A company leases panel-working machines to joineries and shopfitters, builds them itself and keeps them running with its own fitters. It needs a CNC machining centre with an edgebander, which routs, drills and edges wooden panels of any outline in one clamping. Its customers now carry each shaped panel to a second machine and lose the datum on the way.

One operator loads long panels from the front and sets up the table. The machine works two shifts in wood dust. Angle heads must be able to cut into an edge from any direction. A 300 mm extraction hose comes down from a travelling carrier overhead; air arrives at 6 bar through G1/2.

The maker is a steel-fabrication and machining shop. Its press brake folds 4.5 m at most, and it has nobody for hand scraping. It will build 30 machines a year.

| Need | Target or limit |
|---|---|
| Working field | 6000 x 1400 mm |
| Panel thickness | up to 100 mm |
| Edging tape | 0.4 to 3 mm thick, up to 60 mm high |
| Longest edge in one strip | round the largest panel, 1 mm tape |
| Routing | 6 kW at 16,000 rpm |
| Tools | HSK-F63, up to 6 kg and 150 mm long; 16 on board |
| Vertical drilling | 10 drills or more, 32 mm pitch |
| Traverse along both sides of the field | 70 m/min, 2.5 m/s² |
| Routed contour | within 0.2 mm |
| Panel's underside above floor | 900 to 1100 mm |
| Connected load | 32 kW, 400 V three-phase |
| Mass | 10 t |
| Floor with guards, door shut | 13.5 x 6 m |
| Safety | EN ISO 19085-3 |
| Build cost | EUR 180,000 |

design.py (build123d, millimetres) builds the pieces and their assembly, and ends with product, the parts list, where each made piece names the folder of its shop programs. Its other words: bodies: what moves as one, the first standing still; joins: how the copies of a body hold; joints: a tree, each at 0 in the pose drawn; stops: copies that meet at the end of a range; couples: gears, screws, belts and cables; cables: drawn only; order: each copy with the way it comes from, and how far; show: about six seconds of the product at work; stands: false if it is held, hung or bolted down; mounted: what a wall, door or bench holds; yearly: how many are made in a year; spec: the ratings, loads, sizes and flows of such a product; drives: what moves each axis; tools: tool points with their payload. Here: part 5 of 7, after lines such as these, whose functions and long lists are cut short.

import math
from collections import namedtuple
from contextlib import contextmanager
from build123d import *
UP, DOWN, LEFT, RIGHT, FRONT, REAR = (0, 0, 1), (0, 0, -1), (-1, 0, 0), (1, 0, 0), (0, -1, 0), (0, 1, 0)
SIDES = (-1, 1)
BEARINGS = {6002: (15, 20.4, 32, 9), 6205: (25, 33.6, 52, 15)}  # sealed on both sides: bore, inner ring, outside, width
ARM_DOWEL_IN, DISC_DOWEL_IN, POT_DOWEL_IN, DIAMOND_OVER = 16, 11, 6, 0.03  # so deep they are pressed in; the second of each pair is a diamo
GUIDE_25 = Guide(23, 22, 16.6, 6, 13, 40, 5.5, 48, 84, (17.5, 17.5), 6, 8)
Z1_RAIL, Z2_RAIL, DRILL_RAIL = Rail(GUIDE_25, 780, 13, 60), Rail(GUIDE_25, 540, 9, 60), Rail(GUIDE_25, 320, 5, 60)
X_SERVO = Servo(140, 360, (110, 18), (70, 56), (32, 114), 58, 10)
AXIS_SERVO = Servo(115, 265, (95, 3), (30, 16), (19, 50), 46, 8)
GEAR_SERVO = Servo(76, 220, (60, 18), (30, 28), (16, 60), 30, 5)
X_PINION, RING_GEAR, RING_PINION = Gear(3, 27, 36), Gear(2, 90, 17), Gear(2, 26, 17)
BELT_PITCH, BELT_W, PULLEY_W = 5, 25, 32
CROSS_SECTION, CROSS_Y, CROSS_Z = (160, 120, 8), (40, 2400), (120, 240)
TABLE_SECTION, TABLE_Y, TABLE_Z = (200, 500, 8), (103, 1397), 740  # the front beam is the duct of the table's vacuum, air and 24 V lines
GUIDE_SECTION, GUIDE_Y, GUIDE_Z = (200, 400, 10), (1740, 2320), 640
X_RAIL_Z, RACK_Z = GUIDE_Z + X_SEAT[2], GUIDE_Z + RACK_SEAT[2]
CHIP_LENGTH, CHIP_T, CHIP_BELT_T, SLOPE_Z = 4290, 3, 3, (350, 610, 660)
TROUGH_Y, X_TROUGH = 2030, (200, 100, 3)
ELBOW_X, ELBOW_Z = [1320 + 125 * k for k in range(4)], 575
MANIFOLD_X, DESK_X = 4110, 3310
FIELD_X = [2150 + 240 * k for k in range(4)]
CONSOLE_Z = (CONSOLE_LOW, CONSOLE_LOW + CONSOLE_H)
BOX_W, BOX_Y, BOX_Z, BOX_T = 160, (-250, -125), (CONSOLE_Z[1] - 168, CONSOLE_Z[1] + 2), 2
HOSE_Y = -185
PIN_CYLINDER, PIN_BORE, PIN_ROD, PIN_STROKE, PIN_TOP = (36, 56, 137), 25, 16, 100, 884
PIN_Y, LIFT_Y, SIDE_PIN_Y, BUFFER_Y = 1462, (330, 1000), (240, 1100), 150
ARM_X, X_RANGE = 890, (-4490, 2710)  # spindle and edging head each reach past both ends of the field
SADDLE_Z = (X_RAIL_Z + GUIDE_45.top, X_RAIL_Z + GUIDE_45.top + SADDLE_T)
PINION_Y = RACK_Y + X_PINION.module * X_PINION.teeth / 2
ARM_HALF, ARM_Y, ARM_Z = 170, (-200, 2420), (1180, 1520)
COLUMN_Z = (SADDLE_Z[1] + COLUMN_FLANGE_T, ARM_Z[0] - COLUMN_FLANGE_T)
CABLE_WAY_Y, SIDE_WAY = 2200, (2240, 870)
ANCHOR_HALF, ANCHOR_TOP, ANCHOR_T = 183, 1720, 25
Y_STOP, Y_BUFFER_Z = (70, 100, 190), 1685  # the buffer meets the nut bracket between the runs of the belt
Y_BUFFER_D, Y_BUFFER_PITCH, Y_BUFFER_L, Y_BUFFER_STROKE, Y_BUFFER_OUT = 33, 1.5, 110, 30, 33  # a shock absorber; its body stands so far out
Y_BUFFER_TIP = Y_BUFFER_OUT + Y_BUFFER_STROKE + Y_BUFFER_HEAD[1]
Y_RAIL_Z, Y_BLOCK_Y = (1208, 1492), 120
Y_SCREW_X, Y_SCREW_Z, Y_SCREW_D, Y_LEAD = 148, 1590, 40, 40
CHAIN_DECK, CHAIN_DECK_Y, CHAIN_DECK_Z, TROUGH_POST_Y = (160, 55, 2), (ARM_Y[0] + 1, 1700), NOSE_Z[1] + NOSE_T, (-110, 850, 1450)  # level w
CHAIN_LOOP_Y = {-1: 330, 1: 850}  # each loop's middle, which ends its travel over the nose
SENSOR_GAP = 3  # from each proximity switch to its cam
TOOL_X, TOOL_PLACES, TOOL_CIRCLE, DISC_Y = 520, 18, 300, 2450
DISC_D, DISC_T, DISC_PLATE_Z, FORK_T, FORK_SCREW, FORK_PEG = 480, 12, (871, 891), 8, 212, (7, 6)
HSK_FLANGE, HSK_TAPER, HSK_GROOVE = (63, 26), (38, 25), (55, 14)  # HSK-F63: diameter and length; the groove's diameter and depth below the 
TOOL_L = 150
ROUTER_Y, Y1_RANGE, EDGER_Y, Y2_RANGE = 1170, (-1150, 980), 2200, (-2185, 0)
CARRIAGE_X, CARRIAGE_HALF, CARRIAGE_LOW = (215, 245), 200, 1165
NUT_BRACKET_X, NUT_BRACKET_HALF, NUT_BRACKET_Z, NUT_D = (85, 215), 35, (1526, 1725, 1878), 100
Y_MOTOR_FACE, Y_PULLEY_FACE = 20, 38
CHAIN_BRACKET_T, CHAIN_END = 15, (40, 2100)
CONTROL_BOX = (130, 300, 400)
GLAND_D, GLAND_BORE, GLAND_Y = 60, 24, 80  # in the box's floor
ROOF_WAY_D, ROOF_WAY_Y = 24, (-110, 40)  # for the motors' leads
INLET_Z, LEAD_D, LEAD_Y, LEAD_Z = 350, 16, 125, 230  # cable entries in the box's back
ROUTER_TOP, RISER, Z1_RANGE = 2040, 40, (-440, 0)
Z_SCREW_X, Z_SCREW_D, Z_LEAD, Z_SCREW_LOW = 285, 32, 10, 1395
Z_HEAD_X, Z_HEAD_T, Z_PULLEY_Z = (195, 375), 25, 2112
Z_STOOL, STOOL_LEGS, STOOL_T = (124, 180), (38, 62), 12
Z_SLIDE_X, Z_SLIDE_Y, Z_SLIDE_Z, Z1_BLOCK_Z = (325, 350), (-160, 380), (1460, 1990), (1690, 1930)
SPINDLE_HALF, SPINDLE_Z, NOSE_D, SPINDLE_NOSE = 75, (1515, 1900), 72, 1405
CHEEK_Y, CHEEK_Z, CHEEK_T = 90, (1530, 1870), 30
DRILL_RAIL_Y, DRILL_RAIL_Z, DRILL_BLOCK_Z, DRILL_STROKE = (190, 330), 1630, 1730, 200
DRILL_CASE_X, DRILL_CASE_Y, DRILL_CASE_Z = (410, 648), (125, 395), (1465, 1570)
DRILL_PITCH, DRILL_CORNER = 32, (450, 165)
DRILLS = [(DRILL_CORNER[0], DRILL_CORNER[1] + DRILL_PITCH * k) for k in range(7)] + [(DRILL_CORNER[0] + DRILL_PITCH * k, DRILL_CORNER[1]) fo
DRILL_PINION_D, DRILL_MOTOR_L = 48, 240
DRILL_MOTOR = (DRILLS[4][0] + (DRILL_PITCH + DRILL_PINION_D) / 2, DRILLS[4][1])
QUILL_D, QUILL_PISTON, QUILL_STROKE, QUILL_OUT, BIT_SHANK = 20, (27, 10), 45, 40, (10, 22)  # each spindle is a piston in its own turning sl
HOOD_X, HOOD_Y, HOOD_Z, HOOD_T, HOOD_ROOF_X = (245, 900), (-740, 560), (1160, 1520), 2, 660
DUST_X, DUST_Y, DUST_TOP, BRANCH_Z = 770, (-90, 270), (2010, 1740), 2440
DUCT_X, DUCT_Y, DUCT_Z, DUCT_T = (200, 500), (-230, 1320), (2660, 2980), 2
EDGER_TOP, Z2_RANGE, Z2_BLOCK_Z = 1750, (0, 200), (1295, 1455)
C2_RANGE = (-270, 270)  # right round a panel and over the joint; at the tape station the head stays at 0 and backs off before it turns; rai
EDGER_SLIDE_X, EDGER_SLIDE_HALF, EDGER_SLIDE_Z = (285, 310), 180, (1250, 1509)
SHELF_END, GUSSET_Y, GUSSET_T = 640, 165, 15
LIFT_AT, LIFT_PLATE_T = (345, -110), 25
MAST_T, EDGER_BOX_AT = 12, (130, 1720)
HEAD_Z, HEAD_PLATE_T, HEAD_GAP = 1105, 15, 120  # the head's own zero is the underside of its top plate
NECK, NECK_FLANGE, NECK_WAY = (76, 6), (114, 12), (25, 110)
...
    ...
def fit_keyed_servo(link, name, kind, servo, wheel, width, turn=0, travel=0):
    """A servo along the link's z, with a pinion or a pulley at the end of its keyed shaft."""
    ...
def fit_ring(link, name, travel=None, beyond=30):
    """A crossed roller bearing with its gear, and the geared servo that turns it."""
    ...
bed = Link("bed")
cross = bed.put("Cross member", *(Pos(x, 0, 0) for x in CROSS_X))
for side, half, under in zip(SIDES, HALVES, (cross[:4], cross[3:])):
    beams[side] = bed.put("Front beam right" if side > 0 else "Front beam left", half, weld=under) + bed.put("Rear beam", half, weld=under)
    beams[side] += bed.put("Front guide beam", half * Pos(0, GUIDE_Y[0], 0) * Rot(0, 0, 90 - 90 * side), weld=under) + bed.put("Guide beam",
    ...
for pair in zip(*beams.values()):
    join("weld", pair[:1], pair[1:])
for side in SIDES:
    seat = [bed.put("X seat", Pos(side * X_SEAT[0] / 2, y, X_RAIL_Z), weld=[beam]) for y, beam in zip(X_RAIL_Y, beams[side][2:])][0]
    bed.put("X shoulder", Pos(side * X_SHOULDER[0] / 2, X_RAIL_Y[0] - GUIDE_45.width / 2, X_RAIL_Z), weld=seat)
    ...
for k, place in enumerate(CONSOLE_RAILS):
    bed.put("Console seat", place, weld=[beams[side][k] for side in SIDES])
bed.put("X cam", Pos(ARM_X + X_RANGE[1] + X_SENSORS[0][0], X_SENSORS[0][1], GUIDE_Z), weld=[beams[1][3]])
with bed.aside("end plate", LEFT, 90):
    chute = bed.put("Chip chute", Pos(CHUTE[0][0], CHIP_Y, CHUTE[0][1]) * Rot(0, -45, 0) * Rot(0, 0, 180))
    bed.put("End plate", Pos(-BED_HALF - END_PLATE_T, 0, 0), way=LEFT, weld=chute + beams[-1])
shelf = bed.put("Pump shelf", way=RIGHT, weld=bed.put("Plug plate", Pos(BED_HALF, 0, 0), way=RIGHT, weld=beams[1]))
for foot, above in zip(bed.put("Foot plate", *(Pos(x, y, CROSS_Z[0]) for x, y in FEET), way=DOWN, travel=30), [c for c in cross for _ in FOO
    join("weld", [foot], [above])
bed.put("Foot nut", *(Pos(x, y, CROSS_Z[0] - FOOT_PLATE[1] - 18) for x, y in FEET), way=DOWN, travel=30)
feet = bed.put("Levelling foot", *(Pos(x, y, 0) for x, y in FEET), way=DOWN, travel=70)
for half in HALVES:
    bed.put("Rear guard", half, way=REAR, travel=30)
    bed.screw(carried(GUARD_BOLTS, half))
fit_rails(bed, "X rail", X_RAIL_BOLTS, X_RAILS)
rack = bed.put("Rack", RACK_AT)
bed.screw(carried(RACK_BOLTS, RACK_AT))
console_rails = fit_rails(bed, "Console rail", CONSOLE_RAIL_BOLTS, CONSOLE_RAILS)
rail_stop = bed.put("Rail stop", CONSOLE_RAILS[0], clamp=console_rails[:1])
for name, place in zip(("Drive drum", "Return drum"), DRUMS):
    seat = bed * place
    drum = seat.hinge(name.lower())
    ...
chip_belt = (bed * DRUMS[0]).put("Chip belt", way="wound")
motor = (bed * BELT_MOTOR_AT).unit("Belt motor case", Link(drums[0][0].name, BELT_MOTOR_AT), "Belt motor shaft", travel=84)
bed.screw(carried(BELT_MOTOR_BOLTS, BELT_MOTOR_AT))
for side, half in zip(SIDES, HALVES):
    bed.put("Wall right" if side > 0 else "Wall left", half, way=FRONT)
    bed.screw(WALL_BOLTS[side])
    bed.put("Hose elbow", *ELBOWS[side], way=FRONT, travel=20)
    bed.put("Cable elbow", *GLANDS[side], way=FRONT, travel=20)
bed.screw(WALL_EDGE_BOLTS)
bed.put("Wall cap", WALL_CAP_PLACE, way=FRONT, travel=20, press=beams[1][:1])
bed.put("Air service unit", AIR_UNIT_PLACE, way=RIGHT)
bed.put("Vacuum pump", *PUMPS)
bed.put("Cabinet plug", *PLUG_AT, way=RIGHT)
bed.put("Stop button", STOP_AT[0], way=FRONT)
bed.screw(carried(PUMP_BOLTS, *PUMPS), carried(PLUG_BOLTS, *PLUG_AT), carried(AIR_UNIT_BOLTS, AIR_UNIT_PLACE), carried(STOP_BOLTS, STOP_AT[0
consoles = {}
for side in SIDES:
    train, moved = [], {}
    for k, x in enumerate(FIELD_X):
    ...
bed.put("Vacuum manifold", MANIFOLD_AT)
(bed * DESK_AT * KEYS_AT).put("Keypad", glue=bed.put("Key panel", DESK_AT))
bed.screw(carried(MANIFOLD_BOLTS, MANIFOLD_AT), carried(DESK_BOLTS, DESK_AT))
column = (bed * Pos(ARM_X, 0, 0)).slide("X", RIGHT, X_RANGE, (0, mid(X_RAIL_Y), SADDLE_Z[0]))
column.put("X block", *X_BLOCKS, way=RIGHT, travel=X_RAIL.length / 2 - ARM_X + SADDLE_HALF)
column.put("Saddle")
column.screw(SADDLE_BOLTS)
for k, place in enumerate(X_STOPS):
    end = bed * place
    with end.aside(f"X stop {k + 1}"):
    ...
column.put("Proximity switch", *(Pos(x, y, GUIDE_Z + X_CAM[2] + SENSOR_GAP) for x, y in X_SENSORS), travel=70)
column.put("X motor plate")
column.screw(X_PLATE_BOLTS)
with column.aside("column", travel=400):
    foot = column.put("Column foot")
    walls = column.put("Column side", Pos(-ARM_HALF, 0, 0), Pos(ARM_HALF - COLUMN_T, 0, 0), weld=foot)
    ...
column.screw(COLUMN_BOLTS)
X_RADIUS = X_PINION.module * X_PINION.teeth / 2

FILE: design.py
rotor, motor, pinion = fit_keyed_servo(column * X_SERVO_AT, "X pinion", "X servo", X_SERVO, "X pinion", X_PINION.width, 90 + math.degrees(ARM_X / X_RADIUS), ARM_Z[1] - RACK_Z + 10)
column.screw(X_SERVO_BOLTS, beyond=ARM_Z[1] - SADDLE_Z[1])
couple(rotor, column, pinion + rack, ratio=math.degrees(1 / X_RADIUS))
drive(column, motor, 3500, 10000, 1333, brake=True)
column.put("Shaft cover")
column.screw(SHAFT_BOLTS)
column.put("Hatch", way=REAR)
column.screw(HATCH_BOLTS)
for side in SIDES:
    fit_rails(column, "Y rail", Y_RAIL_BOLTS, Y_RAILS[side])
    column.put("Cam strip", CAM_STRIPS[side], way=(side, 0, 0))
    column.put("Y cam", *Y_CAMS[side], way=(side, 0, 0))
    column.screw(carried(CAM_STRIP_BOLTS, CAM_STRIPS[side]), carried(Y_CAM_BOLTS, *Y_CAMS[side]))

# ---- Tool disc
stand = column * DISC_AT

stand.put("Disc post", *DISC_POST_BOLTS.seats)
stand.put("Disc plate")
stand.screw(DISC_POST_BOLTS)
disc = fit_ring(stand, "tool disc")
with disc.aside("tool disc", travel=TOOL_L + 10):
    wheel = disc.put("Tool disc")
    for name, place in zip(("Disc dowel", "Disc diamond pin"), dowel_pair(RING_PIN_AT, RING_GEAR_Z[1] + DISC_DOWEL_IN, DOWN)):
        disc.put(name, place, way=DOWN, travel=15, press=wheel)
    forks = disc.put("Tool fork", *FORKS)
    disc.screw(carried(FORK_BOLTS, *FORKS))
    for fork, place in zip(forks[1:], FORKS[1:]):
        (disc * place).put("Tool", Pos(0, 0, FORK_T + HSK_GROOVE[1]), way=RIGHT, travel=50, snap=[fork])
disc.screw(DISC_BOLTS)


# ---- Y1 and Y2: each carriage turns its own nut on a standing screw
def fit_carriage(name, plate_name, y, side, travel):
    """Its two switches find home; the controller's limits end its travel, and past them the buffers."""
    carriage = column.slide(name, REAR, travel, (side * ARM_HALF, y, mid(Y_RAIL_Z))) * Pos(0, y, 0) * Rot(0, 0, 90 - 90 * side)
    carriage.put("Y block", *Y_BLOCKS, way=(0, -side, 0), travel=y - ARM_Y[0] + CARRIAGE_HALF)
    carriage.put(plate_name, way=RIGHT)
    carriage.screw(CARRIAGE_BOLTS)
    for place in Y_SENSORS[side]:
        (carriage * place).put("Proximity switch", travel=70)
    seat = carriage * Y_NUT_AT
    nut = seat.hinge(f"{name} nut")
    with carriage.aside(f"{name} drive"):
        carriage.put("Nut bracket")
        unit = seat.unit("Nut housing", nut, "Driven nut", DOWN, 90)
        seat.screw(Y_NUT_BOLTS)
        large = nut.put("Large pulley", Pos(0, 0, Y_PULLEY_FACE))
        nut.screw(carried(Y_PULLEY_BOLTS, Pos(0, 0, Y_PULLEY_FACE)))
        rotor, motor, small = fit_keyed_servo(carriage * Y_SERVO_AT, f"{name} motor", "Y servo", AXIS_SERVO, "Servo pulley", PULLEY_W)
        carriage.screw(Y_SERVO_BOLTS)
        carriage.nuts(Y_SERVO_BOLTS, NUT_BRACKET_HALF - Y_MOTOR_FACE, "Washer M8")
        belt = seat.put("Y belt", Pos(0, 0, Y_PULLEY_FACE), way="wound")  # timing belts are endless, and go on with the motor slid in
    carriage.screw(NUT_BRACKET_BOLTS)
    screw = column.put("Y screw", facing((side * Y_SCREW_X, mid(ARM_Y), Y_SCREW_Z), REAR), way=FRONT, travel=span(ARM_Y))
    couple(nut, carriage, unit[1:] + screw, ratio=side * 360 / Y_LEAD, unit=True)
    couple(rotor, nut, small + large, belt=belt[0])
    drive(carriage, motor, 1690, 5000, 1333)
    carriage.put("Chain bracket", way=FRONT)
    carriage.screw(CHAIN_BRACKET_BOLTS)
    return carriage


router = fit_carriage("Y1", "Router carriage", ROUTER_Y, -1, Y1_RANGE)
edger = fit_carriage("Y2", "Edger carriage", EDGER_Y, 1, Y2_RANGE)
for k, place in enumerate(ANCHORS):
    end = column * place
    with end.aside(f"anchor {k + 1}", FRONT, Y_STOP[1] + Y_BUFFER_TIP + ANCHOR_T + 20):
        end.put("Anchor plate")
        end.put("Y stop", *Y_STOPS, way=REAR)
        end.screw(carried(Y_STOP_BOLTS, *Y_STOPS))
        end.put("Y buffer", *Y_BUFFERS, way=REAR, travel=Y_BUFFER_L)
        end.put("Y buffer nut", *Y_BUFFERS, way=REAR, travel=Y_BUFFER_TIP + 5)
    end.screw(ANCHOR_BOLTS)
    end.put("Y lock nut", *(facing((side * Y_SCREW_X, -ANCHOR_T, Y_SCREW_Z), FRONT) for side in SIDES), way=FRONT, travel=20)
column.put("Nose cover", NOSE_AT, way=FRONT, travel=70)
column.put("Nose cap")
column.screw(*(carried(joint, ANCHORS[0]) for joint in NOSE_BOLTS + CAP_BOLTS))
column.put("Trough post", *TROUGH_BOLTS.seats)
column.put("Y chain trough")
column.screw(TROUGH_BOLTS)


def fit_earth(link):
    link.put("Earth lug", travel=15)
    link.screw(EARTH_BOLT)


def fit_control_box(link, heaters=False):
    box = link.put("Control box", way=RIGHT)
    link.screw(BOX_BACK_BOLTS)
    link.put("Box gland", *(facing((CONTROL_BOX[0] / 2, side * GLAND_Y, 0), DOWN) for side in SIDES), way=DOWN, travel=12, press=box)
    fit_earth(link * BOX_EARTH)
    link.put("Valve board", BOARD_PLACE, way=RIGHT, travel=130)
    link.screw(carried(BOARD_BOLTS, BOARD_PLACE))
    if heaters:
        link.put("Heater relay", RELAY_PLACE, way=RIGHT, travel=130)
        link.screw(carried(RELAY_BOLTS, RELAY_PLACE))
    lid = link.put("Heater box lid" if heaters else "Box lid", way=RIGHT)
    link.screw(BOX_LID_BOLTS)
    if heaters:
        link.put("Temperature controller", *(Pos(CONTROL_BOX[0], 0, z) for z in CONTROLLER_Z), way=RIGHT, travel=80, clamp=lid)


def fit_valves(link, name="Valve terminal"):
    link.put(name)
    link.screw(VALVE_TERMINAL_BOLTS)


# ---- Z1: ball screw, hung from a thrust bearing and turned by a braked servo
router.put("Riser", *Z1_RAILS, way=RIGHT)
fit_rails(router, "Z1 rail", Z1_RAIL_BOLTS, Z1_RAILS)
slide = router.slide("Z1", UP, Z1_RANGE, (Z_SLIDE_X[0], 0, mid(Z1_BLOCK_Z)))
slide.put("Z1 block", *Z1_BLOCKS, travel=420)
(router * Z_SENSOR).put("Proximity switch", travel=70)
z_foot = router.put("Z foot", way=RIGHT)
router.screw(Z_FOOT_BOLTS)
axis = router * Pos(Z_SCREW_X, 0, 0)
spin = axis.hinge("Z1 screw")
with router.aside("Z1 screw"):
    unit = router.step(spin.add("Z screw") + slide.add("Z nut", Z_NUT_AT))
    slide.put("Z nut block", travel=280)
    slide.screw(carried(Z_NUT_BOLTS, Z_NUT_AT))
    slide.put("Table buffer", *Z_NUT_BUFFERS.seats, way=DOWN, travel=30)
    fit_bearing(6205, spin, axis, Pos(0, 0, Z_SCREW_LOW - BEARINGS[6205][3]), unit[:1], z_foot, DOWN)
couple(spin, slide, unit, ratio=-360 / Z_LEAD, unit=True)
router.put("Z head", travel=110)
router.screw(Z_HEAD_BOLTS)
(router * Z_BUFFER_AT).put("Table buffer", travel=30)
(router * Z_BEARING_AT).unit("Thrust bearing outer", spin * Pos(0, 0, Z_HEAD_TOP), "Thrust bearing inner", travel=90)
router.screw(carried(Z_BEARING_BOLTS, Z_BEARING_AT))
spin.put("Z lock nut", Pos(0, 0, Z_HEAD_TOP + Z_BEARING_BOLTS.grip))
driven = spin.put("Screw pulley", Pos(0, 0, Z_PULLEY_Z), clamp=unit[:1])
stool = router * Z_SERVO_AT
stool.put("Motor stool", way=DOWN)
stool.put("Washer M8", *(seat * Pos(0, 0, STOOL_T) for seat in STOOL_BOLTS.seats), way=DOWN, travel=15)
stool.screw(STOOL_BOLTS)
rotor, motor, pulley = fit_keyed_servo(stool, "Z1 motor", "Z servo", AXIS_SERVO, "Servo pulley", PULLEY_W)
stool.screw(Z_SERVO_BOLTS)
couple(rotor, spin, pulley + driven, belt=axis.put("Z belt", Pos(0, 0, Z_PULLEY_Z) * Rot(0, 0, 90), way="wound")[0])
drive(slide, motor, 4500, 13000, 417, brake=True)
slide.put("Z slide", way=RIGHT)
slide.screw(Z_SLIDE_BOLTS, Z_NUT_BLOCK_BOLTS)

# ---- Spindle and C1
slide.put("Cheek", HERE, Pos(0, -2 * CHEEK_Y, 0), way=RIGHT)
spindle = (slide * SPINDLE_AT * Pos(0, 0, SPINDLE_NOSE)).hinge("spindle")
motor = (slide * SPINDLE_AT).unit("Spindle case", spindle, "Spindle shaft", RIGHT)
slide.screw(SPINDLE_BOLTS)
drive(spindle, motor, 4, 6, 108000)
PAST_NOSE = SPINDLE_Z[0] - SPINDLE_NOSE + 10
(slide * C1_AT).put("C1 plate", travel=PAST_NOSE)
(slide * C1_AT).screw(C1_PLATE_BOLTS, beyond=PAST_NOSE)
fit_ring(slide * C1_AT, "C1", (-180, 180), PAST_NOSE).screw(C1_GEAR_BOLTS, beyond=PAST_NOSE)
cutter = spindle.put("Tool", way=DOWN, travel=30, clamp=motor[1:])

# ---- Boring head: it comes down as a whole, and the program advances the spindles that it needs. Neighbours turn opposite ways.
fit_rails(slide, "Drill rail", DRILL_RAIL_BOLTS, DRILL_RAILS)
drills = slide.slide("drill lift", UP, (-DRILL_STROKE, 0), DRILL_CYLINDER_AT.position)
with drills.aside("drill block", DOWN, DRILL_RAIL.length + 20):
    drills.put("Drill plate")
    drills.put("Drill block carriage", *DRILL_BLOCKS, way=LEFT)
    drills.screw(DRILL_PLATE_BOLTS)
    rotor = (drills * Pos(*DRILL_MOTOR, 0)).hinge("drill motor")
    motor, train, quills = drills.add("Boring head case") + rotor.add("Boring head rotor"), {}, {}
    for k, mate in [(4, None), (5, 4), (6, 5), (3, 4), (2, 3), (1, 2), (0, 1), (7, 0), (8, 7), (9, 8), (10, 9), (11, 10)]:
        drill = (drills * Pos(*DRILLS[k], 0)).hinge(f"drill {k + 1}")
        quill = drill.slide(f"drill {k + 1} advance", UP, (-QUILL_STROKE, 0), (0, 0, SLEEVE_Z[0])) * Rot(0, 0, 180 if k < 7 else -90)
        pair = drill.add("Boring head sleeve") + quill.add("Boring head spindle")
        driver, wheel, hand = train.get(mate, (rotor, motor[1:], 1))
        train[k], quills[quill] = (drill, pair[:1], -hand), pair
        couple(drill, driver, pair[:1] + wheel, ratio=-DRILL_PINION_D / DRILL_PITCH if mate is None else -1, unit=True)
        drive(quill, pair, 340, 340, 200)
        STOPS.extend({"joint": quill.name, "at": end, "between": pair} for end in (-QUILL_STROKE, 0))
    drills.step(motor + sum(quills.values(), []), RIGHT)
    drills.screw(DRILL_CASE_BOLTS)
    for quill, (_, _, hand) in zip(quills, train.values()):
        quill.put("Drill bit" if hand < 0 else "Left drill bit", Pos(0, 0, DRILL_NOSE + BIT_SHANK[1]), way=DOWN, travel=25)
        (quill * BIT_SCREW_AT).put("Set screw", travel=7)
drive(rotor, motor, 3.5, 7, 24000)
pair = (slide * DRILL_CYLINDER_AT).unit("Drill cylinder", drills * DRILL_CYLINDER_AT, "Drill cylinder rod", travel=25)
slide.screw(carried(DRILL_CYLINDER_BOLTS, DRILL_CYLINDER_AT))
drive(drills, pair, 980, 980, 250, brake=True)
STOPS.extend({"joint": drills.name, "at": end, "between": pair} for end in (-DRILL_STROKE, 0))

# ---- Hood, control box and extraction
with router.aside("hood", DOWN, 250, then=(700, 0, 0)):
    hood = router.put("Hood")
    router.put("Snout", *(Pos(DUST_X, y, 0) for y in DUST_Y), way=DOWN, weld=hood)
    for name in ("Hood beam", "Hood back front", "Hood back rear"):
        router.put(name, way=LEFT, weld=hood)
router.screw(HOOD_BEAM_BOLTS, then=(0, 0, -150))
router.screw(*HOOD_BOLTS.values(), beyond=35, then=(0, 0, -400))
for place in BACK_CURTAINS + CURTAINS:
    below = (0, -100, 0) if place in BACK_CURTAINS else None
    (router * place).put("Curtain", travel=20, then=below)
    (router * place).put("Curtain bar", travel=20, then=below)
    (router * place).screw(CURTAIN_BOLTS, then=below)
    if not below:
        (router * place).nuts(CURTAIN_BOLTS, HOOD_T)
router.put("Box bracket", way=RIGHT)
router.screw(BOX_BRACKET_BOLTS)
fit_control_box(router * ROUTER_BOX_AT)
fit_valves(router * ROUTER_VALVES_AT)
with router.aside("duct"):
    post = router.put("Duct post")
    router.put("Post plate", way=DOWN, weld=post)
    floor = router.put("Duct floor", Pos(0, 0, DUCT_Z[0]), travel=span(DUCT_Z) + 10, weld=post)
    duct = router.put("Duct side", weld=floor) + router.put("Duct flank", weld=floor)
    bulkhead = router.put("Duct bulkhead", travel=span(DUCT_Z) + 10, weld=post + floor + duct)
    duct += floor + router.put("Duct roof", Pos(0, 0, DUCT_INSIDE[1]), weld=duct + post + bulkhead)
    router.put("Duct end", Pos(0, DUCT_Y[0] - DUCT_T, 0), way=FRONT, weld=duct)
    router.put("Duct tip", way=REAR, weld=duct)
    spigot = router.put("Duct spigot", facing((DUCT_X[1], mid(DUST_Y), mid(DUCT_Z)), RIGHT), way=RIGHT, weld=duct[1:2])
    collar = router.put("Collar", COLLAR_AT, way=LEFT, weld=router.put("Collar back", COLLAR_AT, way=LEFT, weld=duct[:1]))
    elbow = (router * ELBOW_AT).put("Pipe elbow", way=RIGHT, weld=router.put("Branch pipe", PIPE_AT, way=LEFT, weld=collar))
router.screw(POST_BOLTS)
router.put("Duct cover", way=REAR)
router.screw(TIP_BOLTS)
router.nuts(TIP_BOLTS, DUCT_T)
hoses = []
for name, place in zip(("tall", "short"), NOZZLES):
    nozzle = router.put(f"Nozzle {name}", place)
    router.screw(carried(NOZZLE_BOLTS, place))
    router.nuts(carried(NOZZLE_BOLTS, place), HOOD_T)
    hoses += router.put(f"Hose of {name} nozzle", BRANCH_AT, clamp=nozzle)
branch = router.put("Y piece", BRANCH_AT, clamp=hoses)
router.put("Trunk hose", BRANCH_AT, way=(1, 0, 1), clamp=branch + spigot)
join("clamp", router.step(router.add("Main hose", MAIN_HOSE_AT) + router.add("Band clamp", MAIN_HOSE_AT))[:1], elbow)

# ---- Z2 and C2
fit_rails(edger, "Z2 rail", Z2_RAIL_BOLTS, Z2_RAILS)
lift = edger.slide("Z2", UP, Z2_RANGE, (EDGER_SLIDE_X[0], 0, mid(Z2_BLOCK_Z)))
lift.put("Z2 block", *Z2_BLOCKS, travel=500)
with lift.aside("edger slide", RIGHT):
    lift.put("Edger slide")
    lift.put("Gusset", *GUSSETS, way=RIGHT)
    lift.put("Shelf")
    lift.screw(carried(GUSSET_BACK_BOLTS, *GUSSETS), carried(GUSSET_TOP_BOLTS, *GUSSETS), SHELF_BOLTS)
lift.screw(EDGER_SLIDE_BOLTS)
with edger.aside("lift cylinder"):
    edger.put("Lift plate")
    pair = (edger * LIFT_CYLINDER_AT).unit("Lift cylinder", lift * Pos(*LIFT_AT, SHELF_TOP), "Lift cylinder rod", DOWN, 300)
    edger.screw(carried(LIFT_CYLINDER_BOLTS, LIFT_CYLINDER_AT))
edger.screw(LIFT_PLATE_BOLTS)
drive(lift, pair, 2700, 2700, 200, brake=True)
STOPS.extend({"joint": lift.name, "at": end, "between": pair} for end in Z2_RANGE)
ring_c2 = fit_ring(lift * C2_AT, "C2", C2_RANGE)
lift.put("Mast", way=RIGHT)
lift.screw(MAST_BOLTS)
fit_control_box(lift * EDGER_BOX_PLACE, True)
fit_valves(lift * EDGER_VALVES_AT)


# ---- Edging head
def fit_air_slide(link, name):
    table = link.slide(name, FRONT, (0, AIR_STROKE), (0, 0, AIR_TABLE_Z[1]))
    pair = link.unit("Air slide", table, "Air slide table", DOWN, 20)
    link.screw(AIR_SLIDE_BOLTS)
    drive(table, pair, 120, 120, 200)
    STOPS.extend({"joint": name, "at": end, "between": pair} for end in (0, AIR_STROKE))
    return table


def fit_pressing_roller(link, name):
    table = fit_air_slide(link, f"{name} slide")
    roller = (table * Pos(0, 0, ROLLER_Z[0])).hinge(f"{name} roller") * Pos(0, 0, -ROLLER_Z[0])
    with link.aside(f"{name} roller", DOWN):
        core = roller.put("Small roller")
        roller.put("Small tyre", Pos(0, 0, ROLLER_Z[0]), travel=70, glue=core)
        roller.put("Bush", Pos(0, 0, SMALL_ROLLER_Z[0]), way=DOWN, travel=15, press=core)
        roller.put("Bush", Pos(0, 0, SMALL_ROLLER_Z[1] - BUSH[2]), travel=15, press=core)
    table.put("Shoulder screw", Pos(0, 0, AIR_TABLE_Z[0]), way=DOWN, travel=85)


def fit_sprocket(link, shaft):
    sprocket = link.put("Sprocket", Pos(0, 0, CHAIN_Z), travel=50)
    link.put("Cross pin", facing((-CROSS_PIN[1] / 2, 0, CHAIN_Z + CROSS_PIN_Z), RIGHT), way=LEFT, travel=25, press=shaft)
    return sprocket


def fit_guillotine(link, name):
    knife = link.slide(name, FRONT, (0, CUTTER_STROKE), (CUTTER_AXIS[0], CUTTER_Y[2], CUTTER_AXIS[1]))
    with link.aside(name, travel=20):
        pair = link.unit("Cutter cylinder", knife, "Cutter rod")
        knife.put("Knife holder", way=FRONT, travel=10)
        knife.screw(HOLDER_BOLTS)
        knife.put("Knife", KNIFE_AT, way=RIGHT, travel=15)
        knife.screw(KNIFE_BOLTS)
    link.put("Anvil", ANVIL_AT)
    link.screw(CUTTER_BOLTS, carried(ANVIL_BOLTS, ANVIL_AT))
    drive(knife, pair, 1170, 1170, 200)
    STOPS.extend({"joint": name, "at": end, "between": pair} for end in (0, CUTTER_STROKE))


def fit_tape_feed(link, name, chained=False):
    """A knurled roller on a gear motor, and the roller that pinches the tape against it."""
    seat = link * FEED_MOTOR_AT
    rotor = seat.hinge(f"{name} feed")
    motor = seat.unit("Feed motor case", rotor, "Feed motor shaft", DOWN, 40)
    seat.screw(FEED_MOTOR_BOLTS)
    drive(rotor, motor, 2, 4, 1200)
    roller, sprocket = Link(rotor.name, link.frame * Pos(0, -ROLLER_Y, 0)), None
    if chained:
        with link.aside("feed roller", DOWN, 25):
            core = roller.put("Feed roller")
            sprocket = fit_sprocket(roller, core)
    else:
        roller.put("Feed roller", way=DOWN, travel=25)
    (roller * facing((PIN_D / 2 + 5, 0, FEED_SCREW_Z), RIGHT)).put("Set screw", travel=7)
    fit_pressing_roller(link * PINCH_AT, f"{name} pinch")
    return rotor, sprocket


def fit_on_axle(link, name, core_name, place, plate_name=None):
    """A wheel on two ball bearings, on an axle that is screwed in along the link's z."""
    wheel = link.hinge(name)
    with link.aside(name, DOWN, 20):
        axle = link.put("Axle")
        outer = fit_bearing(6002, link, wheel, Pos(0, 0, ROLLER_Z[1] - BEARINGS[6002][3]), axle, [], DOWN)[1]
        core = wheel.put(core_name, place, way=DOWN, travel=75, press=outer)
        fit_bearing(6002, link, wheel, Pos(0, 0, ROLLER_Z[0]), axle, core, DOWN)
        link.put("Circlip", Pos(0, 0, ROLLER_Z[0] - 1), way=DOWN, travel=40, snap=axle)
        if plate_name:
            core = (wheel * place).put(plate_name, way=DOWN, travel=70)
            (wheel * place).screw(COIL_BOLTS)
    return wheel * place, core


head = Link(ring_c2.name, edger.frame * Pos(TOOL_X, 0, HEAD_Z))

with head.aside("edging head", DOWN):
    head_plate = head.put("Head plate")
    head.put("Bush", Pos(*GLUE_AT, 0), travel=20, press=head_plate)
    wheel, core = fit_on_axle(head, "main roller", "Main roller", HERE)
    pressure_roller = wheel.put("Main tyre", Pos(0, 0, ROLLER_Z[0]), way=DOWN, travel=75, glue=core)
    fit_pressing_roller(head * FOLLOWER_PLACE, "following")
    feed, driver = fit_tape_feed(head * HEAD_FEED, "head", True)
    glue = (head * Pos(*GLUE_AT, 0)).hinge("glue roller")
    with head.aside("glue roller", DOWN, 20):
        core = glue.put("Glue roller")
        sprocket = fit_sprocket(glue, core)
    couple(glue, feed, sprocket + driver, belt=head.put("Roller chain", Pos(*GLUE_AT, CHAIN_Z), way="wound")[0])
    fit_tape_feed(head * STORE_FEED, "store")
    head.put("Tape sensor", SENSOR_AT, way=DOWN)
    head.put("Lamp pad", LAMP_AT, way=DOWN)
    head.put("Heating lamp", LAMP_AT, way=DOWN)
    head.screw(carried(SENSOR_BOLTS, SENSOR_AT), carried(LAMP_BOLTS, LAMP_AT))
    head.put("Head post", *(Pos(x, y, -HEAD_GAP) for x, y in HEAD_POSTS), way=DOWN)
    with head.aside("head floor", DOWN, 90):
        floor = head.put("Head floor")
        head.put("Bush", HEAD_FEED * FEED_JOURNAL_AT, STORE_FEED * FEED_JOURNAL_AT, travel=20, press=floor)
        fit_guillotine(head * HEAD_CUTTER, "knife")
        head.put("Tape store", STORE_AT)
        head.put("Turn block", TURN_BLOCK_AT)
        head.put("Tape turn", way=RIGHT)
        head.put("Turn back", way=RIGHT)
        head.screw(carried(TURN_BLOCK_BOLTS, TURN_BLOCK_AT), carried(TURN_BOLTS, TURN_BLOCK_AT))
        head.put("Store guide", STORE_GUIDE_AT, way=REAR, travel=20)
        head.put("Tape guide", HEAD_GUIDE_AT)
        head.screw(carried(STORE_BOLTS, STORE_AT), carried(TAPE_GUIDE_BOLTS, HEAD_GUIDE_AT, STORE_GUIDE_AT))
    head.screw(HEAD_POST_BOLTS)
    head.put("Pot spacer", *POT_BOLTS.seats, way=DOWN)
    with head.aside("glue pot", DOWN, POT_Z[1] - SUMP_Z[0]):
        sump = head.put("Glue sump")
        head.put("Pot heater", *HEATERS, way=FRONT, travel=HEATER[1] + 5)
        for place in HEATER_SCREWS:
            (head * place).put("Set screw", Pos(0, 0, 5), travel=18)
        (head * DRAIN_AT).put("Drain plug", travel=14)
        for name, place in zip(("Small dowel", "Small diamond pin"), dowel_pair(POT_DOWELS, SUMP_Z[1] - POT_DOWEL_IN, UP)):
            head.put(name, place, travel=10, press=sump)
        head.put("Sump lid")
        head.screw(LID_BOLTS)
        head.put("Level probe", Pos(*PROBE_AT, POT_Z[0]), travel=25)
        head.put("Glue pot")
        head.screw(SUMP_BOLTS)
    head.screw(POT_BOLTS)
    doser = head.put("Dosing valve", DOSER_AT, travel=HEAD_PLATE_T - POT_Z[0])
    head.screw(carried(DOSER_BOLTS, DOSER_AT))
    head.put("Hopper", DOSER_AT * Pos(0, 0, DOSER[2]), travel=20, press=doser)
    fit_earth(head * HEAD_EARTH)
    head.put("Valve block", HEAD_VALVES_AT)
    head.screw(carried(VALVE_BLOCK_BOLTS, HEAD_VALVES_AT))
    with head.aside("neck"):
        neck = head.put("Neck")
        head.put("Neck flange", Pos(0, 0, HEAD_PLATE_T), way=DOWN, weld=neck)
        head.put("Neck flange", Pos(0, 0, NECK_TOP - NECK_FLANGE[1]), weld=neck)
    head.put("Grommet", facing((NECK[0] / 2, 0, NECK_WAY[1]), RIGHT), way=RIGHT, travel=12, press=neck)
    head.screw(NECK_BOLTS, singly=True)
ring_c2.screw(NECK_TOP_BOLTS, beyond=160, singly=True)

# ---- Tape station and the two coil magazines
with column.aside("outrigger", RIGHT, 200):
    outrigger = column.put("Outrigger")
    for name, places in (("Coil arm", COIL_X), ("Roller arm", GUIDE_ROLLER_X)):
        column.put(name, *(Pos(x, y, 0) for x, y in zip(places, STATION_TAPES)), weld=outrigger)
column.screw(OUTRIGGER_BOLTS)
column.put("Station leg", *STATION_BOLTS.seats)
with column.aside("tape station"):
    column.put("Station plate")
    for k, place in enumerate(STATION_SETS):
        fit_tape_feed(column * place, f"tape {k + 1}")
    column.put("Tape guide", *STATION_GUIDES)
    for place in KNIFE_GUARDS:
        column.put("Knife guard", place, travel=HEAD_GAP)
    column.screw(carried(TAPE_GUIDE_BOLTS, *STATION_GUIDES), carried(KNIFE_GUARD_BOLTS, *KNIFE_GUARDS))
column.screw(STATION_BOLTS)
column.put("Head post", *STATION_POST_BOLTS.seats)
with column.aside("station roof", travel=HEAD_GAP + 5):  # the head docks at a lane; the station feeds the length of the edge into its store, and cuts it off
    roof = column.put("Station roof")
    column.put("Tape sensor", *STATION_SENSORS, way=DOWN)
    column.screw(carried(SENSOR_BOLTS, *STATION_SENSORS))
    for k, (place, seat) in enumerate(zip(STATION_SETS, STATION_CUTTERS)):
        column.put("Bush", place * FEED_JOURNAL_AT, way=DOWN, travel=20, press=roof)
        fit_guillotine(column * seat, f"tape {k + 1} knife")
column.put("Station cover", COVER_AT)
column.screw(STATION_POST_BOLTS, carried(COVER_BOLTS, COVER_AT))
fit_valves(column * STATION_VALVES_AT, "Station terminal")
FLIPPED, HUB_AT = Rot(180, 0, 0), facing((0, 0, ROLLER_Z[1]), DOWN, RIGHT)
for k, (x, roller_x, y) in enumerate(zip(COIL_X, GUIDE_ROLLER_X, STATION_TAPES)):
    fit_on_axle(column * Pos(roller_x, y, 0) * ROLLER_SEAT * FLIPPED, f"guide roller {k + 1}", "Guide roller", HUB_AT)
    brake = (column * Pos(x, y, 0) * BRAKE_SEAT).put("Coil brake", travel=20)
    hub, coil_plate = fit_on_axle(column * Pos(x, y, 0) * COIL_SEAT * FLIPPED, f"coil {k + 1}", "Coil hub", HUB_AT, "Coil plate")
    JOINTS[-1]["holds_by"] = brake + coil_plate
    hub.put("Tape coil", Pos(0, 0, COIL_FACE), travel=90)
    hub.put("Coil plate", Pos(0, 0, COIL_TOP - COIL_FACE + COIL_PLATE_T), travel=70)
    hub.put("Clamp collar", Pos(0, 0, COIL_TOP + COIL_PLATE_T), travel=65, clamp=[f"Coil hub-{k + 1}"])

# ---- Fence and mats
bases, posts = bed.put("Fence base", *(Pos(x, y, 0) for x, y in FENCE_AT)), []
for k, (x, y) in enumerate(FENCE_AT):
    name = "Door post" if k == DOOR_POST else "Wall post" if k in WALL_POSTS else "Low fence post" if k in LOW_POSTS else "Fence post"
    post = bed.put(name, DOOR_PLACE if k == DOOR_POST else Pos(x, y, 0), weld=[bases[k]])
    bed.put("Post cap", Pos(x, y, LOW_FENCE_H if k in LOW_POSTS else FENCE_H), travel=15, press=post)
    posts.append(post)


def weld_frame(panel, pitch, top, infill, face=-1):
    """Two uprights, two rails and what fills them, for posts that stand a pitch apart along x."""
    uprights = panel.put("Fence upright" if top == FENCE_H else "Low fence upright", HERE, Pos(pitch, 0, 0) * Rot(0, 0, 180))
    rails = panel.put(f"Fence rail {pitch}", *(Pos(pitch / 2, 0, z) for z in (FENCE_LOW + FENCE_TUBE[0] / 2, top - 30 - FENCE_TUBE[0] / 2)), way=FRONT, weld=uprights)
    panel.put(infill, facing((pitch / 2, face * FENCE_TUBE[0] / 2, mid((FENCE_LOW, top - 30))), (0, face, 0), RIGHT), way=(0, face, 0), weld=uprights + rails)
    return uprights


def hang_door(opening, pitch, post):
    """It opens outward, once the lock has let go."""
    pins = [Pos(FENCE_POST[0] / 2 + DOOR_GAP / 2, FENCE_POST[0] / 2 + DOOR_HINGE[0] / 2 + 2, z) for z in DOOR_HINGE_Z]
    door = Link((opening * pins[0]).hinge("door", (0, DOOR_SWING)).name, opening.frame)
    joint, fixed = JOINTS[-1], opening.put("Hinge pin half", *pins, way=REAR, weld=post)
    with opening.aside("door", travel=DOOR_HINGE[1] / 2):
        uprights = weld_frame(door * Pos(DOOR_GAP, FENCE_TUBE[0] / 2, 0), pitch - 2 * DOOR_GAP, FENCE_H, "Door mesh", 1)
        leaves = door.put("Hinge socket half", *pins, way=REAR, weld=uprights[:1])
        tongue = (door * Pos(pitch, 0, 0)).put("Lock tongue", way=FRONT, weld=uprights[1:])
    lock = (bed * DOOR_PLACE).put("Door lock", way=FRONT)
    (bed * DOOR_PLACE).screw(LOCK_BOLTS)
    joint.update(lifts_off=True, holds_by=lock + tongue)
    STOPS.extend([{"joint": "door", "at": 0, "between": tongue + lock}, {"joint": "door", "at": DOOR_SWING, "between": leaves[:1] + fixed[:1]}])


for k, (a, b) in enumerate(zip(FENCE_AT, FENCE_AT[1:])):
    pitch, top = round(math.dist(a, b)), LOW_FENCE_H if k in LOW_POSTS or k + 1 in LOW_POSTS else FENCE_H
    panel, ends = bed * facing((*a, 0), UP, (b[0] - a[0], b[1] - a[1], 0)), [HERE, Pos(pitch, 0, 0) * Rot(0, 0, 180)]
    if k + 1 == DOOR_POST:
        hang_door(panel, pitch, posts[k])
        continue
    joint = FENCE_BOLTS._replace(seats=[seat for seat in FENCE_BOLTS.seats if seat.position.Z < top])
    for end, post in zip(ends, posts[k:]):
        (panel * end).put("Rivet nut", *behind(joint, 0), way=RIGHT, travel=20, crimp=post)
    with panel.aside(f"fence panel {k + 1}", FRONT):
        weld_frame(panel, pitch, top, "Low mesh" if top == LOW_FENCE_H else "Wall sheet" if k + 1 in WALL_POSTS else "Fence sheet" if k + 2 == WALL_POSTS[0] else f"Mesh {pitch}")
    for end in ends:
        (panel * end).screw(joint)
bed.put("Stop button", *STOP_AT[1:], way=FRONT)
bed.screw(carried(STOP_BOLTS, *STOP_AT[1:]))
mats = bed.put("Safety mat", *(Pos(x, MAT_Y, 0) for x in MAT_X))
for side in SIDES:
    mats += bed.put("Mat trim", *(Pos(mid((MAT_X[0], MAT_X[-1])) + side * (MAT_TRIM[0] / 2 + 1), MAT_Y, 0) * Rot(0, 0, turn) * Pos(0, MAT[1] / 2, 0) for turn in (0, 180)))


def copies(name, piece):
    return [place * piece for place in PLACES[name]]


# ================================================================ Cables and hoses
CABLES = []
RUBBER, EARTH, BLUE, BROWN, TAPE = "black rubber", "#8fb832 plastic", "#2c86c9 plastic", "#5c4434 plastic", "#c9a56b plastic"
CHAIN_D, CHAIN_R, CHAIN_LOOP_X, CHAIN_LOW = 52, 165, -1600, CROSS_Z[1] + 32  # an energy chain with its cables and air lines


def cable(d, *legs, finish=RUBBER):
    CABLES.append({"d": d, "finish": finish, "through": [[link.name, link.point(*at), link.way(Vector(way).normalized())] for link, at, way in legs]})


def socket(link, servo, side):
    """The end of a cable in the power or the encoder socket of a servo."""
    return link, (side * servo.flange / 4, 0, -servo.length), UP


def coiled(link, line, radius, turns):
    """A spiral round a line of three points."""
    axis, legs = Edge.make_three_point_arc(*line), []
    for k in range(4 * turns + 1):
        u, a = k / (4 * turns), k * math.pi / 2
        along = axis % u
        first = along.cross(axis.normal())
        second = along.cross(first)
        legs.append((link, axis @ u + (first * math.cos(a) + second * math.sin(a)) * radius, (second * math.cos(a) - first * math.sin(a)) * radius + along * axis.length / (math.tau * turns)))
    return legs


def round_neck(radius, turns, z):
    """A spiral down round the edging head's neck. It opens and closes as the head turns."""
    legs, quarters, fixed = [], round(4 * turns), lift * Pos(TOOL_X, 0, HEAD_Z)
    for k in range(quarters + 1):
        c, s = math.cos(k * math.pi / 2), math.sin(k * math.pi / 2)
        legs.append((head if 2 * k > quarters else fixed, (radius * c, -radius * s, z[1] - span(z) * k / quarters), (-radius * s, -radius * c, -span(z) / (math.tau * turns))))
    return legs


def x_chain(plug, across_, outward=0):
    """From a cabinet plug along the trough, round the loop and up through the saddle."""
    y, r, z = TROUGH_Y + 20 + across_, CHAIN_R + outward, CHAIN_LOW + 16 + CHAIN_R
    return [(bed, PLUG_AT[plug].position + (0, 0, -outward), LEFT), (bed, (CHIP_LENGTH - 300, y, z - r), LEFT), (bed, (0, y, z - r), LEFT), (bed, (CHAIN_LOOP_X, y, z - r), LEFT),
            (bed, (CHAIN_LOOP_X - r, y, z), UP), (column, (CHAIN_LOOP_X - ARM_X, y, z + r), RIGHT), (column, (-CHAIN_R, y, z + r), RIGHT), (column, (-outward, y, z + 2 * CHAIN_R), UP)]


def y_chain(plug, side, carriage):
    """On through the column and the arm, forward on the deck, and back to the carriage's bracket."""
    x, low, high = side * CHAIN_END[0], CHAIN_DECK_Z + CHAIN_D / 2 + 1, CHAIN_END[1]
    r, loop_y = (high - low) / 2, CHAIN_LOOP_Y[side]
    return [*x_chain(plug, side * 27), (column, (side * 28, CABLE_WAY_Y, COLUMN_Z[1] - 20), UP), (column, (side * 28, CABLE_WAY_Y, low - 190), UP), (column, (x, CABLE_WAY_Y - 190, low), FRONT),
            (column, (x, loop_y, low), FRONT), (column, (x, loop_y - r, low + r), UP), (column, (x, loop_y, high), REAR), (carriage, (CHAIN_END[0], -CARRIAGE_HALF - 4, high), (0, side, 0))]


def out_of_column(side, across_, lift):
    """From a cabinet plug through the saddle's hole to the hole in one side of the column."""
    y, z = SIDE_WAY
    return [*x_chain(1, across_, 34), (column, (side * 20, TROUGH_Y + 150, 930 + lift), REAR), (column, (side * (ARM_HALF - 40), y, z + lift), (side, 0, 0)), (column, (side * (ARM_HALF + 10), y, z + lift), (side, 0, 0))]


router_box, edger_box = router * ROUTER_BOX_AT, lift * EDGER_BOX_PLACE
BOX_TOP, BOX_MID = CONTROL_BOX[2], CONTROL_BOX[0] / 2
BOARD_PLUGS = {"supply": (-39, 32, 10), "valves": (25, 32, 10), "sensors": (-27, -32, 10), "bus": (30, -32, 10)}
for box in (router_box, edger_box):  # from the end of the energy chain, at the box's back
    for plug, y, z in (("supply", -45, 345), ("bus", 45, 290)):
        cable(4, (box, (10, y / 5, INLET_Z), RIGHT), (box, (50, y, z - 15), (0, y / 5, -100)), (box * BOARD_PLACE, BOARD_PLUGS[plug], DOWN))
    cable(3, (box, (10, 20, INLET_Z + 10), RIGHT), (box, (30, 65, 350), REAR), (box * BOX_EARTH, LUG_END, LEFT), finish=EARTH)
for plug, d in ((0, CHAIN_D), (3, 24)):  # the encoder and bus cables have a plug of their own
    cable(d, *y_chain(plug, -1, router), (router, (CHAIN_END[0], -420, CHAIN_END[1]), FRONT), (router_box, (-40, 0, INLET_Z), RIGHT), (router_box, (10, 0, INLET_Z), RIGHT))
cable(CHAIN_D, *y_chain(2, 1, edger), (edger, (55, 60, CHAIN_END[1]), (0.1, 1, 0)), (edger, (90, 245, 2290), (0.25, 0, 1)), (edger, (260, 160, 2480), (0.9, -0.45, 0)),
      (edger, (440, 120, 2280), (0.2, 0.15, -1)), (edger_box, (-40, 0, INLET_Z), RIGHT), (edger_box, (10, 0, INLET_Z), RIGHT))
for side in SIDES:  # up into the arm, and down the shaft to the X servo
    x = side * X_SERVO.flange / 4
    cable(14, *x_chain(1, side * 12, -44), (column, (x, TROUGH_Y + 20, 1000), UP), (column, (x, PINION_Y + 100, 1120), (0, -0.2, 1)), (column, (x, PINION_Y + 96, 1230), UP), (column, (x, PINION_Y + 48, 1290), FRONT),
          socket(column * X_SERVO_AT, X_SERVO, side))
LYING = SADDLE_Z[1] + 7  # clipped to the saddle, under the points of the tools
cable(14, *out_of_column(-1, -10, 0), (column, (-255, 2185, 835), (-1, -0.6, -1)), (column, (-325, 2215, LYING), (-0.3, 1, 0)), (column, (-330, 2400, LYING), REAR), (column, (-345, 2520, 755), (-0.3, 1, -0.5)),
      (column, (-380, 2600, 670), (-0.2, 0.4, -1)), (column, (-450, 2600, 580), LEFT), socket(column * DISC_AT * RING_SERVO_AT, GEAR_SERVO, 1))
for k, (x, y) in enumerate(X_SENSORS):
    cable(6, *out_of_column(1, 20 + 7 * k, -12 - 7 * k), (column, (x, y, GUIDE_Z + X_CAM[2] + SENSOR_GAP + 80), DOWN))
cable(12, *out_of_column(1, 10, 0), (column, (420, 2290, 905), RIGHT), (column, (980, 2330, 905), RIGHT), (column, (1110, 2340, 1050), UP), (column * STATION_VALVES_AT, (27, 33, 35), FRONT))


# ---- On the routing unit
def out_of_roof(box, y):
    """From the end of the energy chain up through the box's roof."""
    return [(box, (10, math.copysign(14, y), INLET_Z - 8), (1, y / 100, -0.2)), (box, (BOX_MID, y, BOX_TOP - 5), UP), (box, (BOX_MID, y, BOX_TOP + 10), UP)]


for conduit, lead, y, (*arch, (link, end, way)) in zip((70, 48), (16, 12), ROOF_WAY_Y, (
        [(router, (350, -780, 2530), UP), (router, (400, -545, 2770), REAR), (router, (450, -310, 2530), DOWN), (slide, (TOOL_X, -20, SPINDLE_Z[1] + 75), (0, 0.5, -1))],
        [(router, (570, -330, 2480), (0.2, 0.5, 1)), (router, (590, -150, 2640), REAR), (router, (590, 10, 2470), (0, 0.2, -1)), (drills, (*DRILL_MOTOR, DRILL_CASE_Z[1] + DRILL_MOTOR_L), DOWN)])):
    cable(conduit, (router_box, (BOX_MID, y, BOX_TOP), UP), *arch, (link, end, way))
    cable(lead, *out_of_roof(router_box, y), *arch, (link, Vector(end) + (12, 0, 0), way))
for side in SIDES:
    cable(12, (router_box, (30 + 14 * side, 120, BOX_TOP), UP), (router, (180 + 14 * side, -200, 2440), (0, 1, 1)), (router, (195 + 14 * side, -20, 2560), REAR), socket(router * Z_SERVO_AT, AXIS_SERVO, side))
    cable(12, (router_box, (-10, 60 + 20 * side, 170 + 20 * side), LEFT), (router, (Y_SCREW_X + 10, -400, 1850 + 26 * side), (-0.3, 1, 0)), socket(router * Y_SERVO_AT, AXIS_SERVO, side))
    cable(10, (router_box, (CONTROL_BOX[0] - 25, 90 + 12 * side, BOX_TOP), UP), (router, (560, -400 + 12 * side, 2330), (1, 1, 0)), socket(slide * C1_AT * RING_SERVO_AT, GEAR_SERVO, side))
    cable(8, (router * ROUTER_VALVES_AT, (63, 15 * side, 55), UP), (router, (560, -330, 1900), UP), (router, (650 + 10 * side, 0, 2230), REAR), (router, (470, 300, 2200), (-1, 0, -1)),
          (slide * DRILL_CYLINDER_AT, (12 * side, 0, DRILL_STROKE + 70), DOWN), finish=BLUE)
cable(12, (router * ROUTER_VALVES_AT, (45, 0, 55), UP), (router, (580, -300, 1900), UP), (router, (680, 0, 2260), REAR), (router, (625, 200, 2000), DOWN), (drills, (DRILL_CASE_X[1] - 30, 200, DRILL_CASE_Z[1] + 55), DOWN))
cable(12, (router_box * BOARD_PLACE, BOARD_PLUGS["valves"], UP), (router_box, (BOX_MID, 15, 230), DOWN), (router_box, (BOX_MID, -GLAND_Y, 30), DOWN), (router_box, (BOX_MID, -GLAND_Y, -10), DOWN),
      (router * ROUTER_VALVES_AT, (-63, 0, 55), (0.3, -1, -0.5)))
for carriage, side in zip((router, edger), SIDES):
    for place in Y_SENSORS[side]:
        y = math.copysign(CARRIAGE_HALF - 12, place.position.Y)
        cable(5, (carriage * place, (0, 0, 80), UP), (carriage, (276, y, place.position.Z + 50), UP), (carriage, (276, y, 1620), UP), (carriage, (CARRIAGE_X[1], y, 1690), LEFT))
cable(5, (router * Z_SENSOR, (0, 0, 80), UP), (router, (120, -150, 1915), FRONT), (router_box, (-20, LEAD_Y, LEAD_Z), RIGHT), (router_box, (8, LEAD_Y, LEAD_Z), RIGHT), (router_box, (45, 40, 205), FRONT), (router_box * BOARD_PLACE, BOARD_PLUGS["sensors"], DOWN))

# ---- On the edging unit and the tape station
for side in SIDES:
    cable(12, (edger, (120 + 20 * side, -CARRIAGE_HALF - CHAIN_BRACKET_T, CHAIN_END[1] - 20), FRONT), (edger, (Y_SCREW_X + 15 * side, -370, 1950), DOWN), socket(edger * Y_SERVO_AT, AXIS_SERVO, side))
    cable(10, *out_of_roof(edger_box, ROOF_WAY_Y[side > 0]), (lift, (620, 90 + 50 * side, 2230), LEFT), socket(lift * C2_AT * RING_SERVO_AT, GEAR_SERVO, side))
    cable(8, (lift * EDGER_VALVES_AT, (45 + 18 * side, 0, 55), UP), (edger, (500, -20, 2250 + 20 * side), (-0.5, -1, 0)), (edger, (LIFT_AT[0] + 47, LIFT_AT[1], 1950 + 120 * side), LEFT), finish=BLUE)
valves, relay = head * HEAD_VALVES_AT, edger_box * RELAY_PLACE
cable(8, (edger_box, (10, 0, INLET_Z + 12), RIGHT), (edger_box, (55, -90, 300), DOWN), (relay, (14, 14, 26), DOWN))
for z in CONTROLLER_Z:
    cable(5, (relay, (14, -14, 26), UP), (edger_box, (70, -55, z - 12), UP), (edger_box, (80, -34, z + 15), REAR))

cable(8, (edger_box * BOARD_PLACE, BOARD_PLUGS["valves"], UP), (edger_box, (50, -70, 300), FRONT), (edger_box, (8, -LEAD_Y, LEAD_Z), LEFT), (edger_box, (-MAST_T - 6, -LEAD_Y, LEAD_Z), LEFT),
      (lift * EDGER_VALVES_AT, (-63, -33, 30), REAR))
cable(5, (edger_box * BOARD_PLACE, BOARD_PLUGS["sensors"], UP), (edger_box, (45, -70, 215), FRONT), (edger_box, (8, -LEAD_Y, LEAD_Z - 4), LEFT), (edger_box, (-MAST_T - 6, -LEAD_Y, LEAD_Z - 4), LEFT),
      (edger, (480, -130, 2060), (-1, -0.3, -0.5)), (edger, (LIFT_AT[0] + 47, LIFT_AT[1] - 20, 1950), LEFT))  # the reed switches of Z2
cable(18, (relay, (-9, 0, 26), (-1, 0.3, 0.7)), (edger_box, (BOX_MID, -GLAND_Y, 30), DOWN), (edger_box, (BOX_MID, -GLAND_Y, -10), DOWN), (lift, (720, -40, 1620), FRONT), (lift, (620, -130, 1680), LEFT), (lift, (TOOL_X, 0, 1600), DOWN), (lift, (TOOL_X, 0, 1450), DOWN), (head, (-18, 0, 175), DOWN),
      (head, (42, 0, 110), RIGHT), (valves, (-12, -20, 60), (0.4, 0.2, -1)))
cable(8, (edger_box * BOARD_PLACE, BOARD_PLUGS["valves"], UP), (edger_box, (45, 75, 240), DOWN), (edger_box, (BOX_MID, GLAND_Y, -10), DOWN), *((lift, (SHELF_END + MAST_T + 5, 65, z), DOWN) for z in (1560, 1505)),
      *round_neck(*NECK_COIL), (valves, (0, 10, 60), DOWN))  # tied to the mast
cable(6, (valves, (24, -20, 60), UP), (head, (158, -8, 107), (1, -1.7, 0)), (head * HEAD_FEED * FEED_MOTOR_AT, (-21, 0, -90), RIGHT))  # low, so that it turns under the slide
cable(6, (valves, (24, 0, 60), UP), (head, (150, 60, 175), (1, 4, 0)), (head * STORE_FEED * FEED_MOTOR_AT, (0, 0, -110), UP))
for k, place in enumerate(HEATERS):  # heat-proof leads
    cable(5, (valves, (-24, -45, 30 + 10 * k), FRONT), (head, (88 - 6 * k, -70, 40), FRONT), (head, (92 - 6 * k, -140, 40), (0.4, -1, 0)), (head, (150 + 8 * k, -172, 20), (1, -0.1, -0.6)), (head, (200 + 8 * k, -165, -60), DOWN), (head, (190, -188 - 7 * k, -150), (-1, -0.3, -0.5)),
          (head * place, (0, 0, 0), UP))
cable(4, (valves, (-12, -45, 20), FRONT), (head, (102, -100, 28), FRONT), (head, (106, -126, 0), DOWN), (head, (*PROBE_AT, POT_Z[1]), DOWN), (head, (*PROBE_AT, POT_Z[0] + 30), DOWN))
cable(4, (valves, (-24, -45, 20), FRONT), (head, (66, -105, 30), (0, -1, -0.3)), (head, (64, -128, -8), DOWN), (head * SENSOR_AT, (-TAPE_SENSOR[0] / 2, 0, -25), RIGHT))
cable(5, (valves, (-24, 28, 40), REAR), (head, (95, 112, 10), DOWN), (head, (98, 70, -25), FRONT), (head * LAMP_AT, (8, 18, -15), FRONT))
CUTTER_PORT = (CUTTER_AXIS[0] - 20, CUTTER_Y[3] - 15, CUTTER_W)
cable(4, (valves, (-24, 28, 52), REAR), (head, (30, 116, 15), DOWN), (head * FOLLOWER_PLACE, (0, 65, -11), FRONT), finish=BLUE)
cable(6, (valves, (-12, 28, 52), REAR), (head, (115, 118, 5), DOWN), (head, (135, 85, -22), (0.6, -1, 0)), (head * HEAD_CUTTER, CUTTER_PORT, DOWN), finish=BLUE)
cable(4, (valves, (12, 28, 52), REAR), (head, (200, 85, 45), RIGHT), (head, (260, 55, 10), DOWN), (head * HEAD_FEED * PINCH_AT, (AIR_HALF, 50, -11), LEFT), finish=BLUE)
cable(4, (valves, (0, 28, 52), REAR), (head, (120, 170, 15), DOWN), (head * STORE_FEED * PINCH_AT, (-AIR_HALF, 40, -11), RIGHT), finish=BLUE)
cable(4, (valves, (12, -45, 20), FRONT), (head, (140, -70, 30), FRONT), (head * DOSER_AT, (-15, DOSER[1] / 2, 12), FRONT), finish=BLUE)
cable(3, (valves, (-29, -10, 50), LEFT), (head, (74, 55, 45), (-0.3, 1, -1)), (head * HEAD_EARTH, LUG_END, LEFT), finish=EARTH)
terminal = column * STATION_VALVES_AT
for k, (place, seat, x, roller_x) in enumerate(zip(STATION_SETS, STATION_CUTTERS, COIL_X, GUIDE_ROLLER_X)):
    motor_end, y = (place * FEED_MOTOR_AT * Pos(0, 0, -110)).position, place.position.Y
    out, guard = 1 - 2 * k, column * KNIFE_GUARDS[k]
    edge, wall = STATION_Y[1 - k] + out * 25, KNIFE_GUARD[1] / 2
    cable(6, (terminal, (-63, out * 33, 30), (0, out, 0)), (column, (1010, edge, 1060), DOWN), (column, (motor_end.X + 10, edge - out * 40, 865), (-0.2, -out, -0.3)), (column, motor_end + (0, out * 21, 20), (0, -out, 0)))
    cable(4, (terminal, (-27, out * 33, 30), (0, out, 0)), (column, (960, edge + out * 15, 1080), (-1, 0, -1)), (guard, (3 * out, wall + 5, 27), FRONT), (column * place * PINCH_AT, (0, 65, -11), FRONT), finish=BLUE)
    cable(6, (terminal, (-45, out * 33, 45), (0, out, 0)), (column, (930, edge + out * 20, 1100), (-1, 0, -1)), (guard, (-3 * out, wall + 5, 32), FRONT), (column * seat, CUTTER_PORT, DOWN), finish=BLUE)
    cable(4, (terminal, (9, out * 33, 30), (0, out, 0)), (column, (1090, edge, 1085), DOWN), (column, (1050, y + out * 50, 1060), (-0.5, -out, 0)), (column * STATION_SENSORS[k], (0, -TAPE_SENSOR[1] / 2, -15), REAR))
    slope, r = column * Pos(0, y, 0) * COIL_PLANE, (GUIDE_ROLLER_D + TAPE_T) / 2
    reach = Vector(roller_x - x, r - COIL_REACH)
    run = reach.normalized().rotate(Axis.Z, -math.degrees(math.asin((COIL[1] / 2 - r) / reach.length)))
    off = Vector(-run.Y, run.X)
    cable(2, (slope, Vector(x, COIL_REACH) + off * (COIL[1] / 2), run), (slope, Vector(roller_x, r) + off * r, run), (slope, (roller_x + r * 0.8, r * 0.4, 0), (-0.6, -0.8, 0)), (slope, (roller_x, 0, 0), LEFT),
          (slope, (seat.position.X + 20, 0, 0), LEFT), finish=TAPE)

def to_manifold(side, start, lane):
    """Along the inside of the front beam, and up through its roof."""
    dx, dy = ring(18, 12)[lane][:2]
    y, z, way = TABLE_Y[0] + 3.5 * dy, 610 + 30 * side + dx, bed * LINE_WAYS[side]
    return [(bed, (start + 150, y, z), RIGHT), (bed, (MANIFOLD_X - 250, y, z), RIGHT), (way, (dx, dy, -30), UP), (way, (dx, dy, 0), UP)]


for (side, k), console in consoles.items():
    cable(34, (console, (0, HOSE_Y, BOX_Z[0] + 6), DOWN), (bed, (side * (mid((FIELD_X[k], ELBOW_X[k])) - 90), -230 + 38 * k, 75 + 15 * k), (-side, 0, 0)), (bed * ELBOWS[side][k], (0, -48, 30), REAR))
    for place in PIN_CYLINDERS[:1 if FIELD_X[k] == FIELD_X[-1] else 3]:
        lane, z = 6 * PIN_CYLINDERS.index(place), CONSOLE_Z[0] - 6
        under = [(console, (x + lane, y, z), REAR) for x, y in ((54, LIFT_Y[0] - 50), (54, place.position.Y - 220), (86, place.position.Y - 120)) if place.position.Y > LIFT_Y[0]]
        cable(5, (console, (50 + lane, HOSE_Y + 25, z), REAR), (console, (80 + lane, TABLE_Y[0] - 50, z), REAR), (console, (80 + lane, TABLE_Y[0] + 50, z), REAR), *under,
              (console * place, (18, -PIN_CYLINDER[1] / 2, -94), REAR), finish=BLUE)
    cable(5, (console, (0, HOSE_Y + 25, CONSOLE_Z[0] - 10), REAR), (console * CONSOLE_BLOCKS[0], (0, -GUIDE_25.block_w / 2, GUIDE_25.top - 10), REAR), finish=BLUE)
    cable(5, (console, (-50, HOSE_Y + 25, z), REAR), (console, (-80, TABLE_Y[0] - 50, z), REAR), (console, (-80, TABLE_Y[0] + 50, z), REAR), (console, (-50, LIFT_Y[0], z), REAR), (console, (-20, TABLE_Y[1] - 130, z), REAR),
          (console * CONSOLE_BLOCKS[1], (0, -GUIDE_25.block_w / 2, GUIDE_25.top - 10), REAR), finish=BLUE)
    cable(12, (bed * ELBOWS[side][k], (0, 0, -14), DOWN), *to_manifold(side, side * ELBOW_X[k], 3 * k))
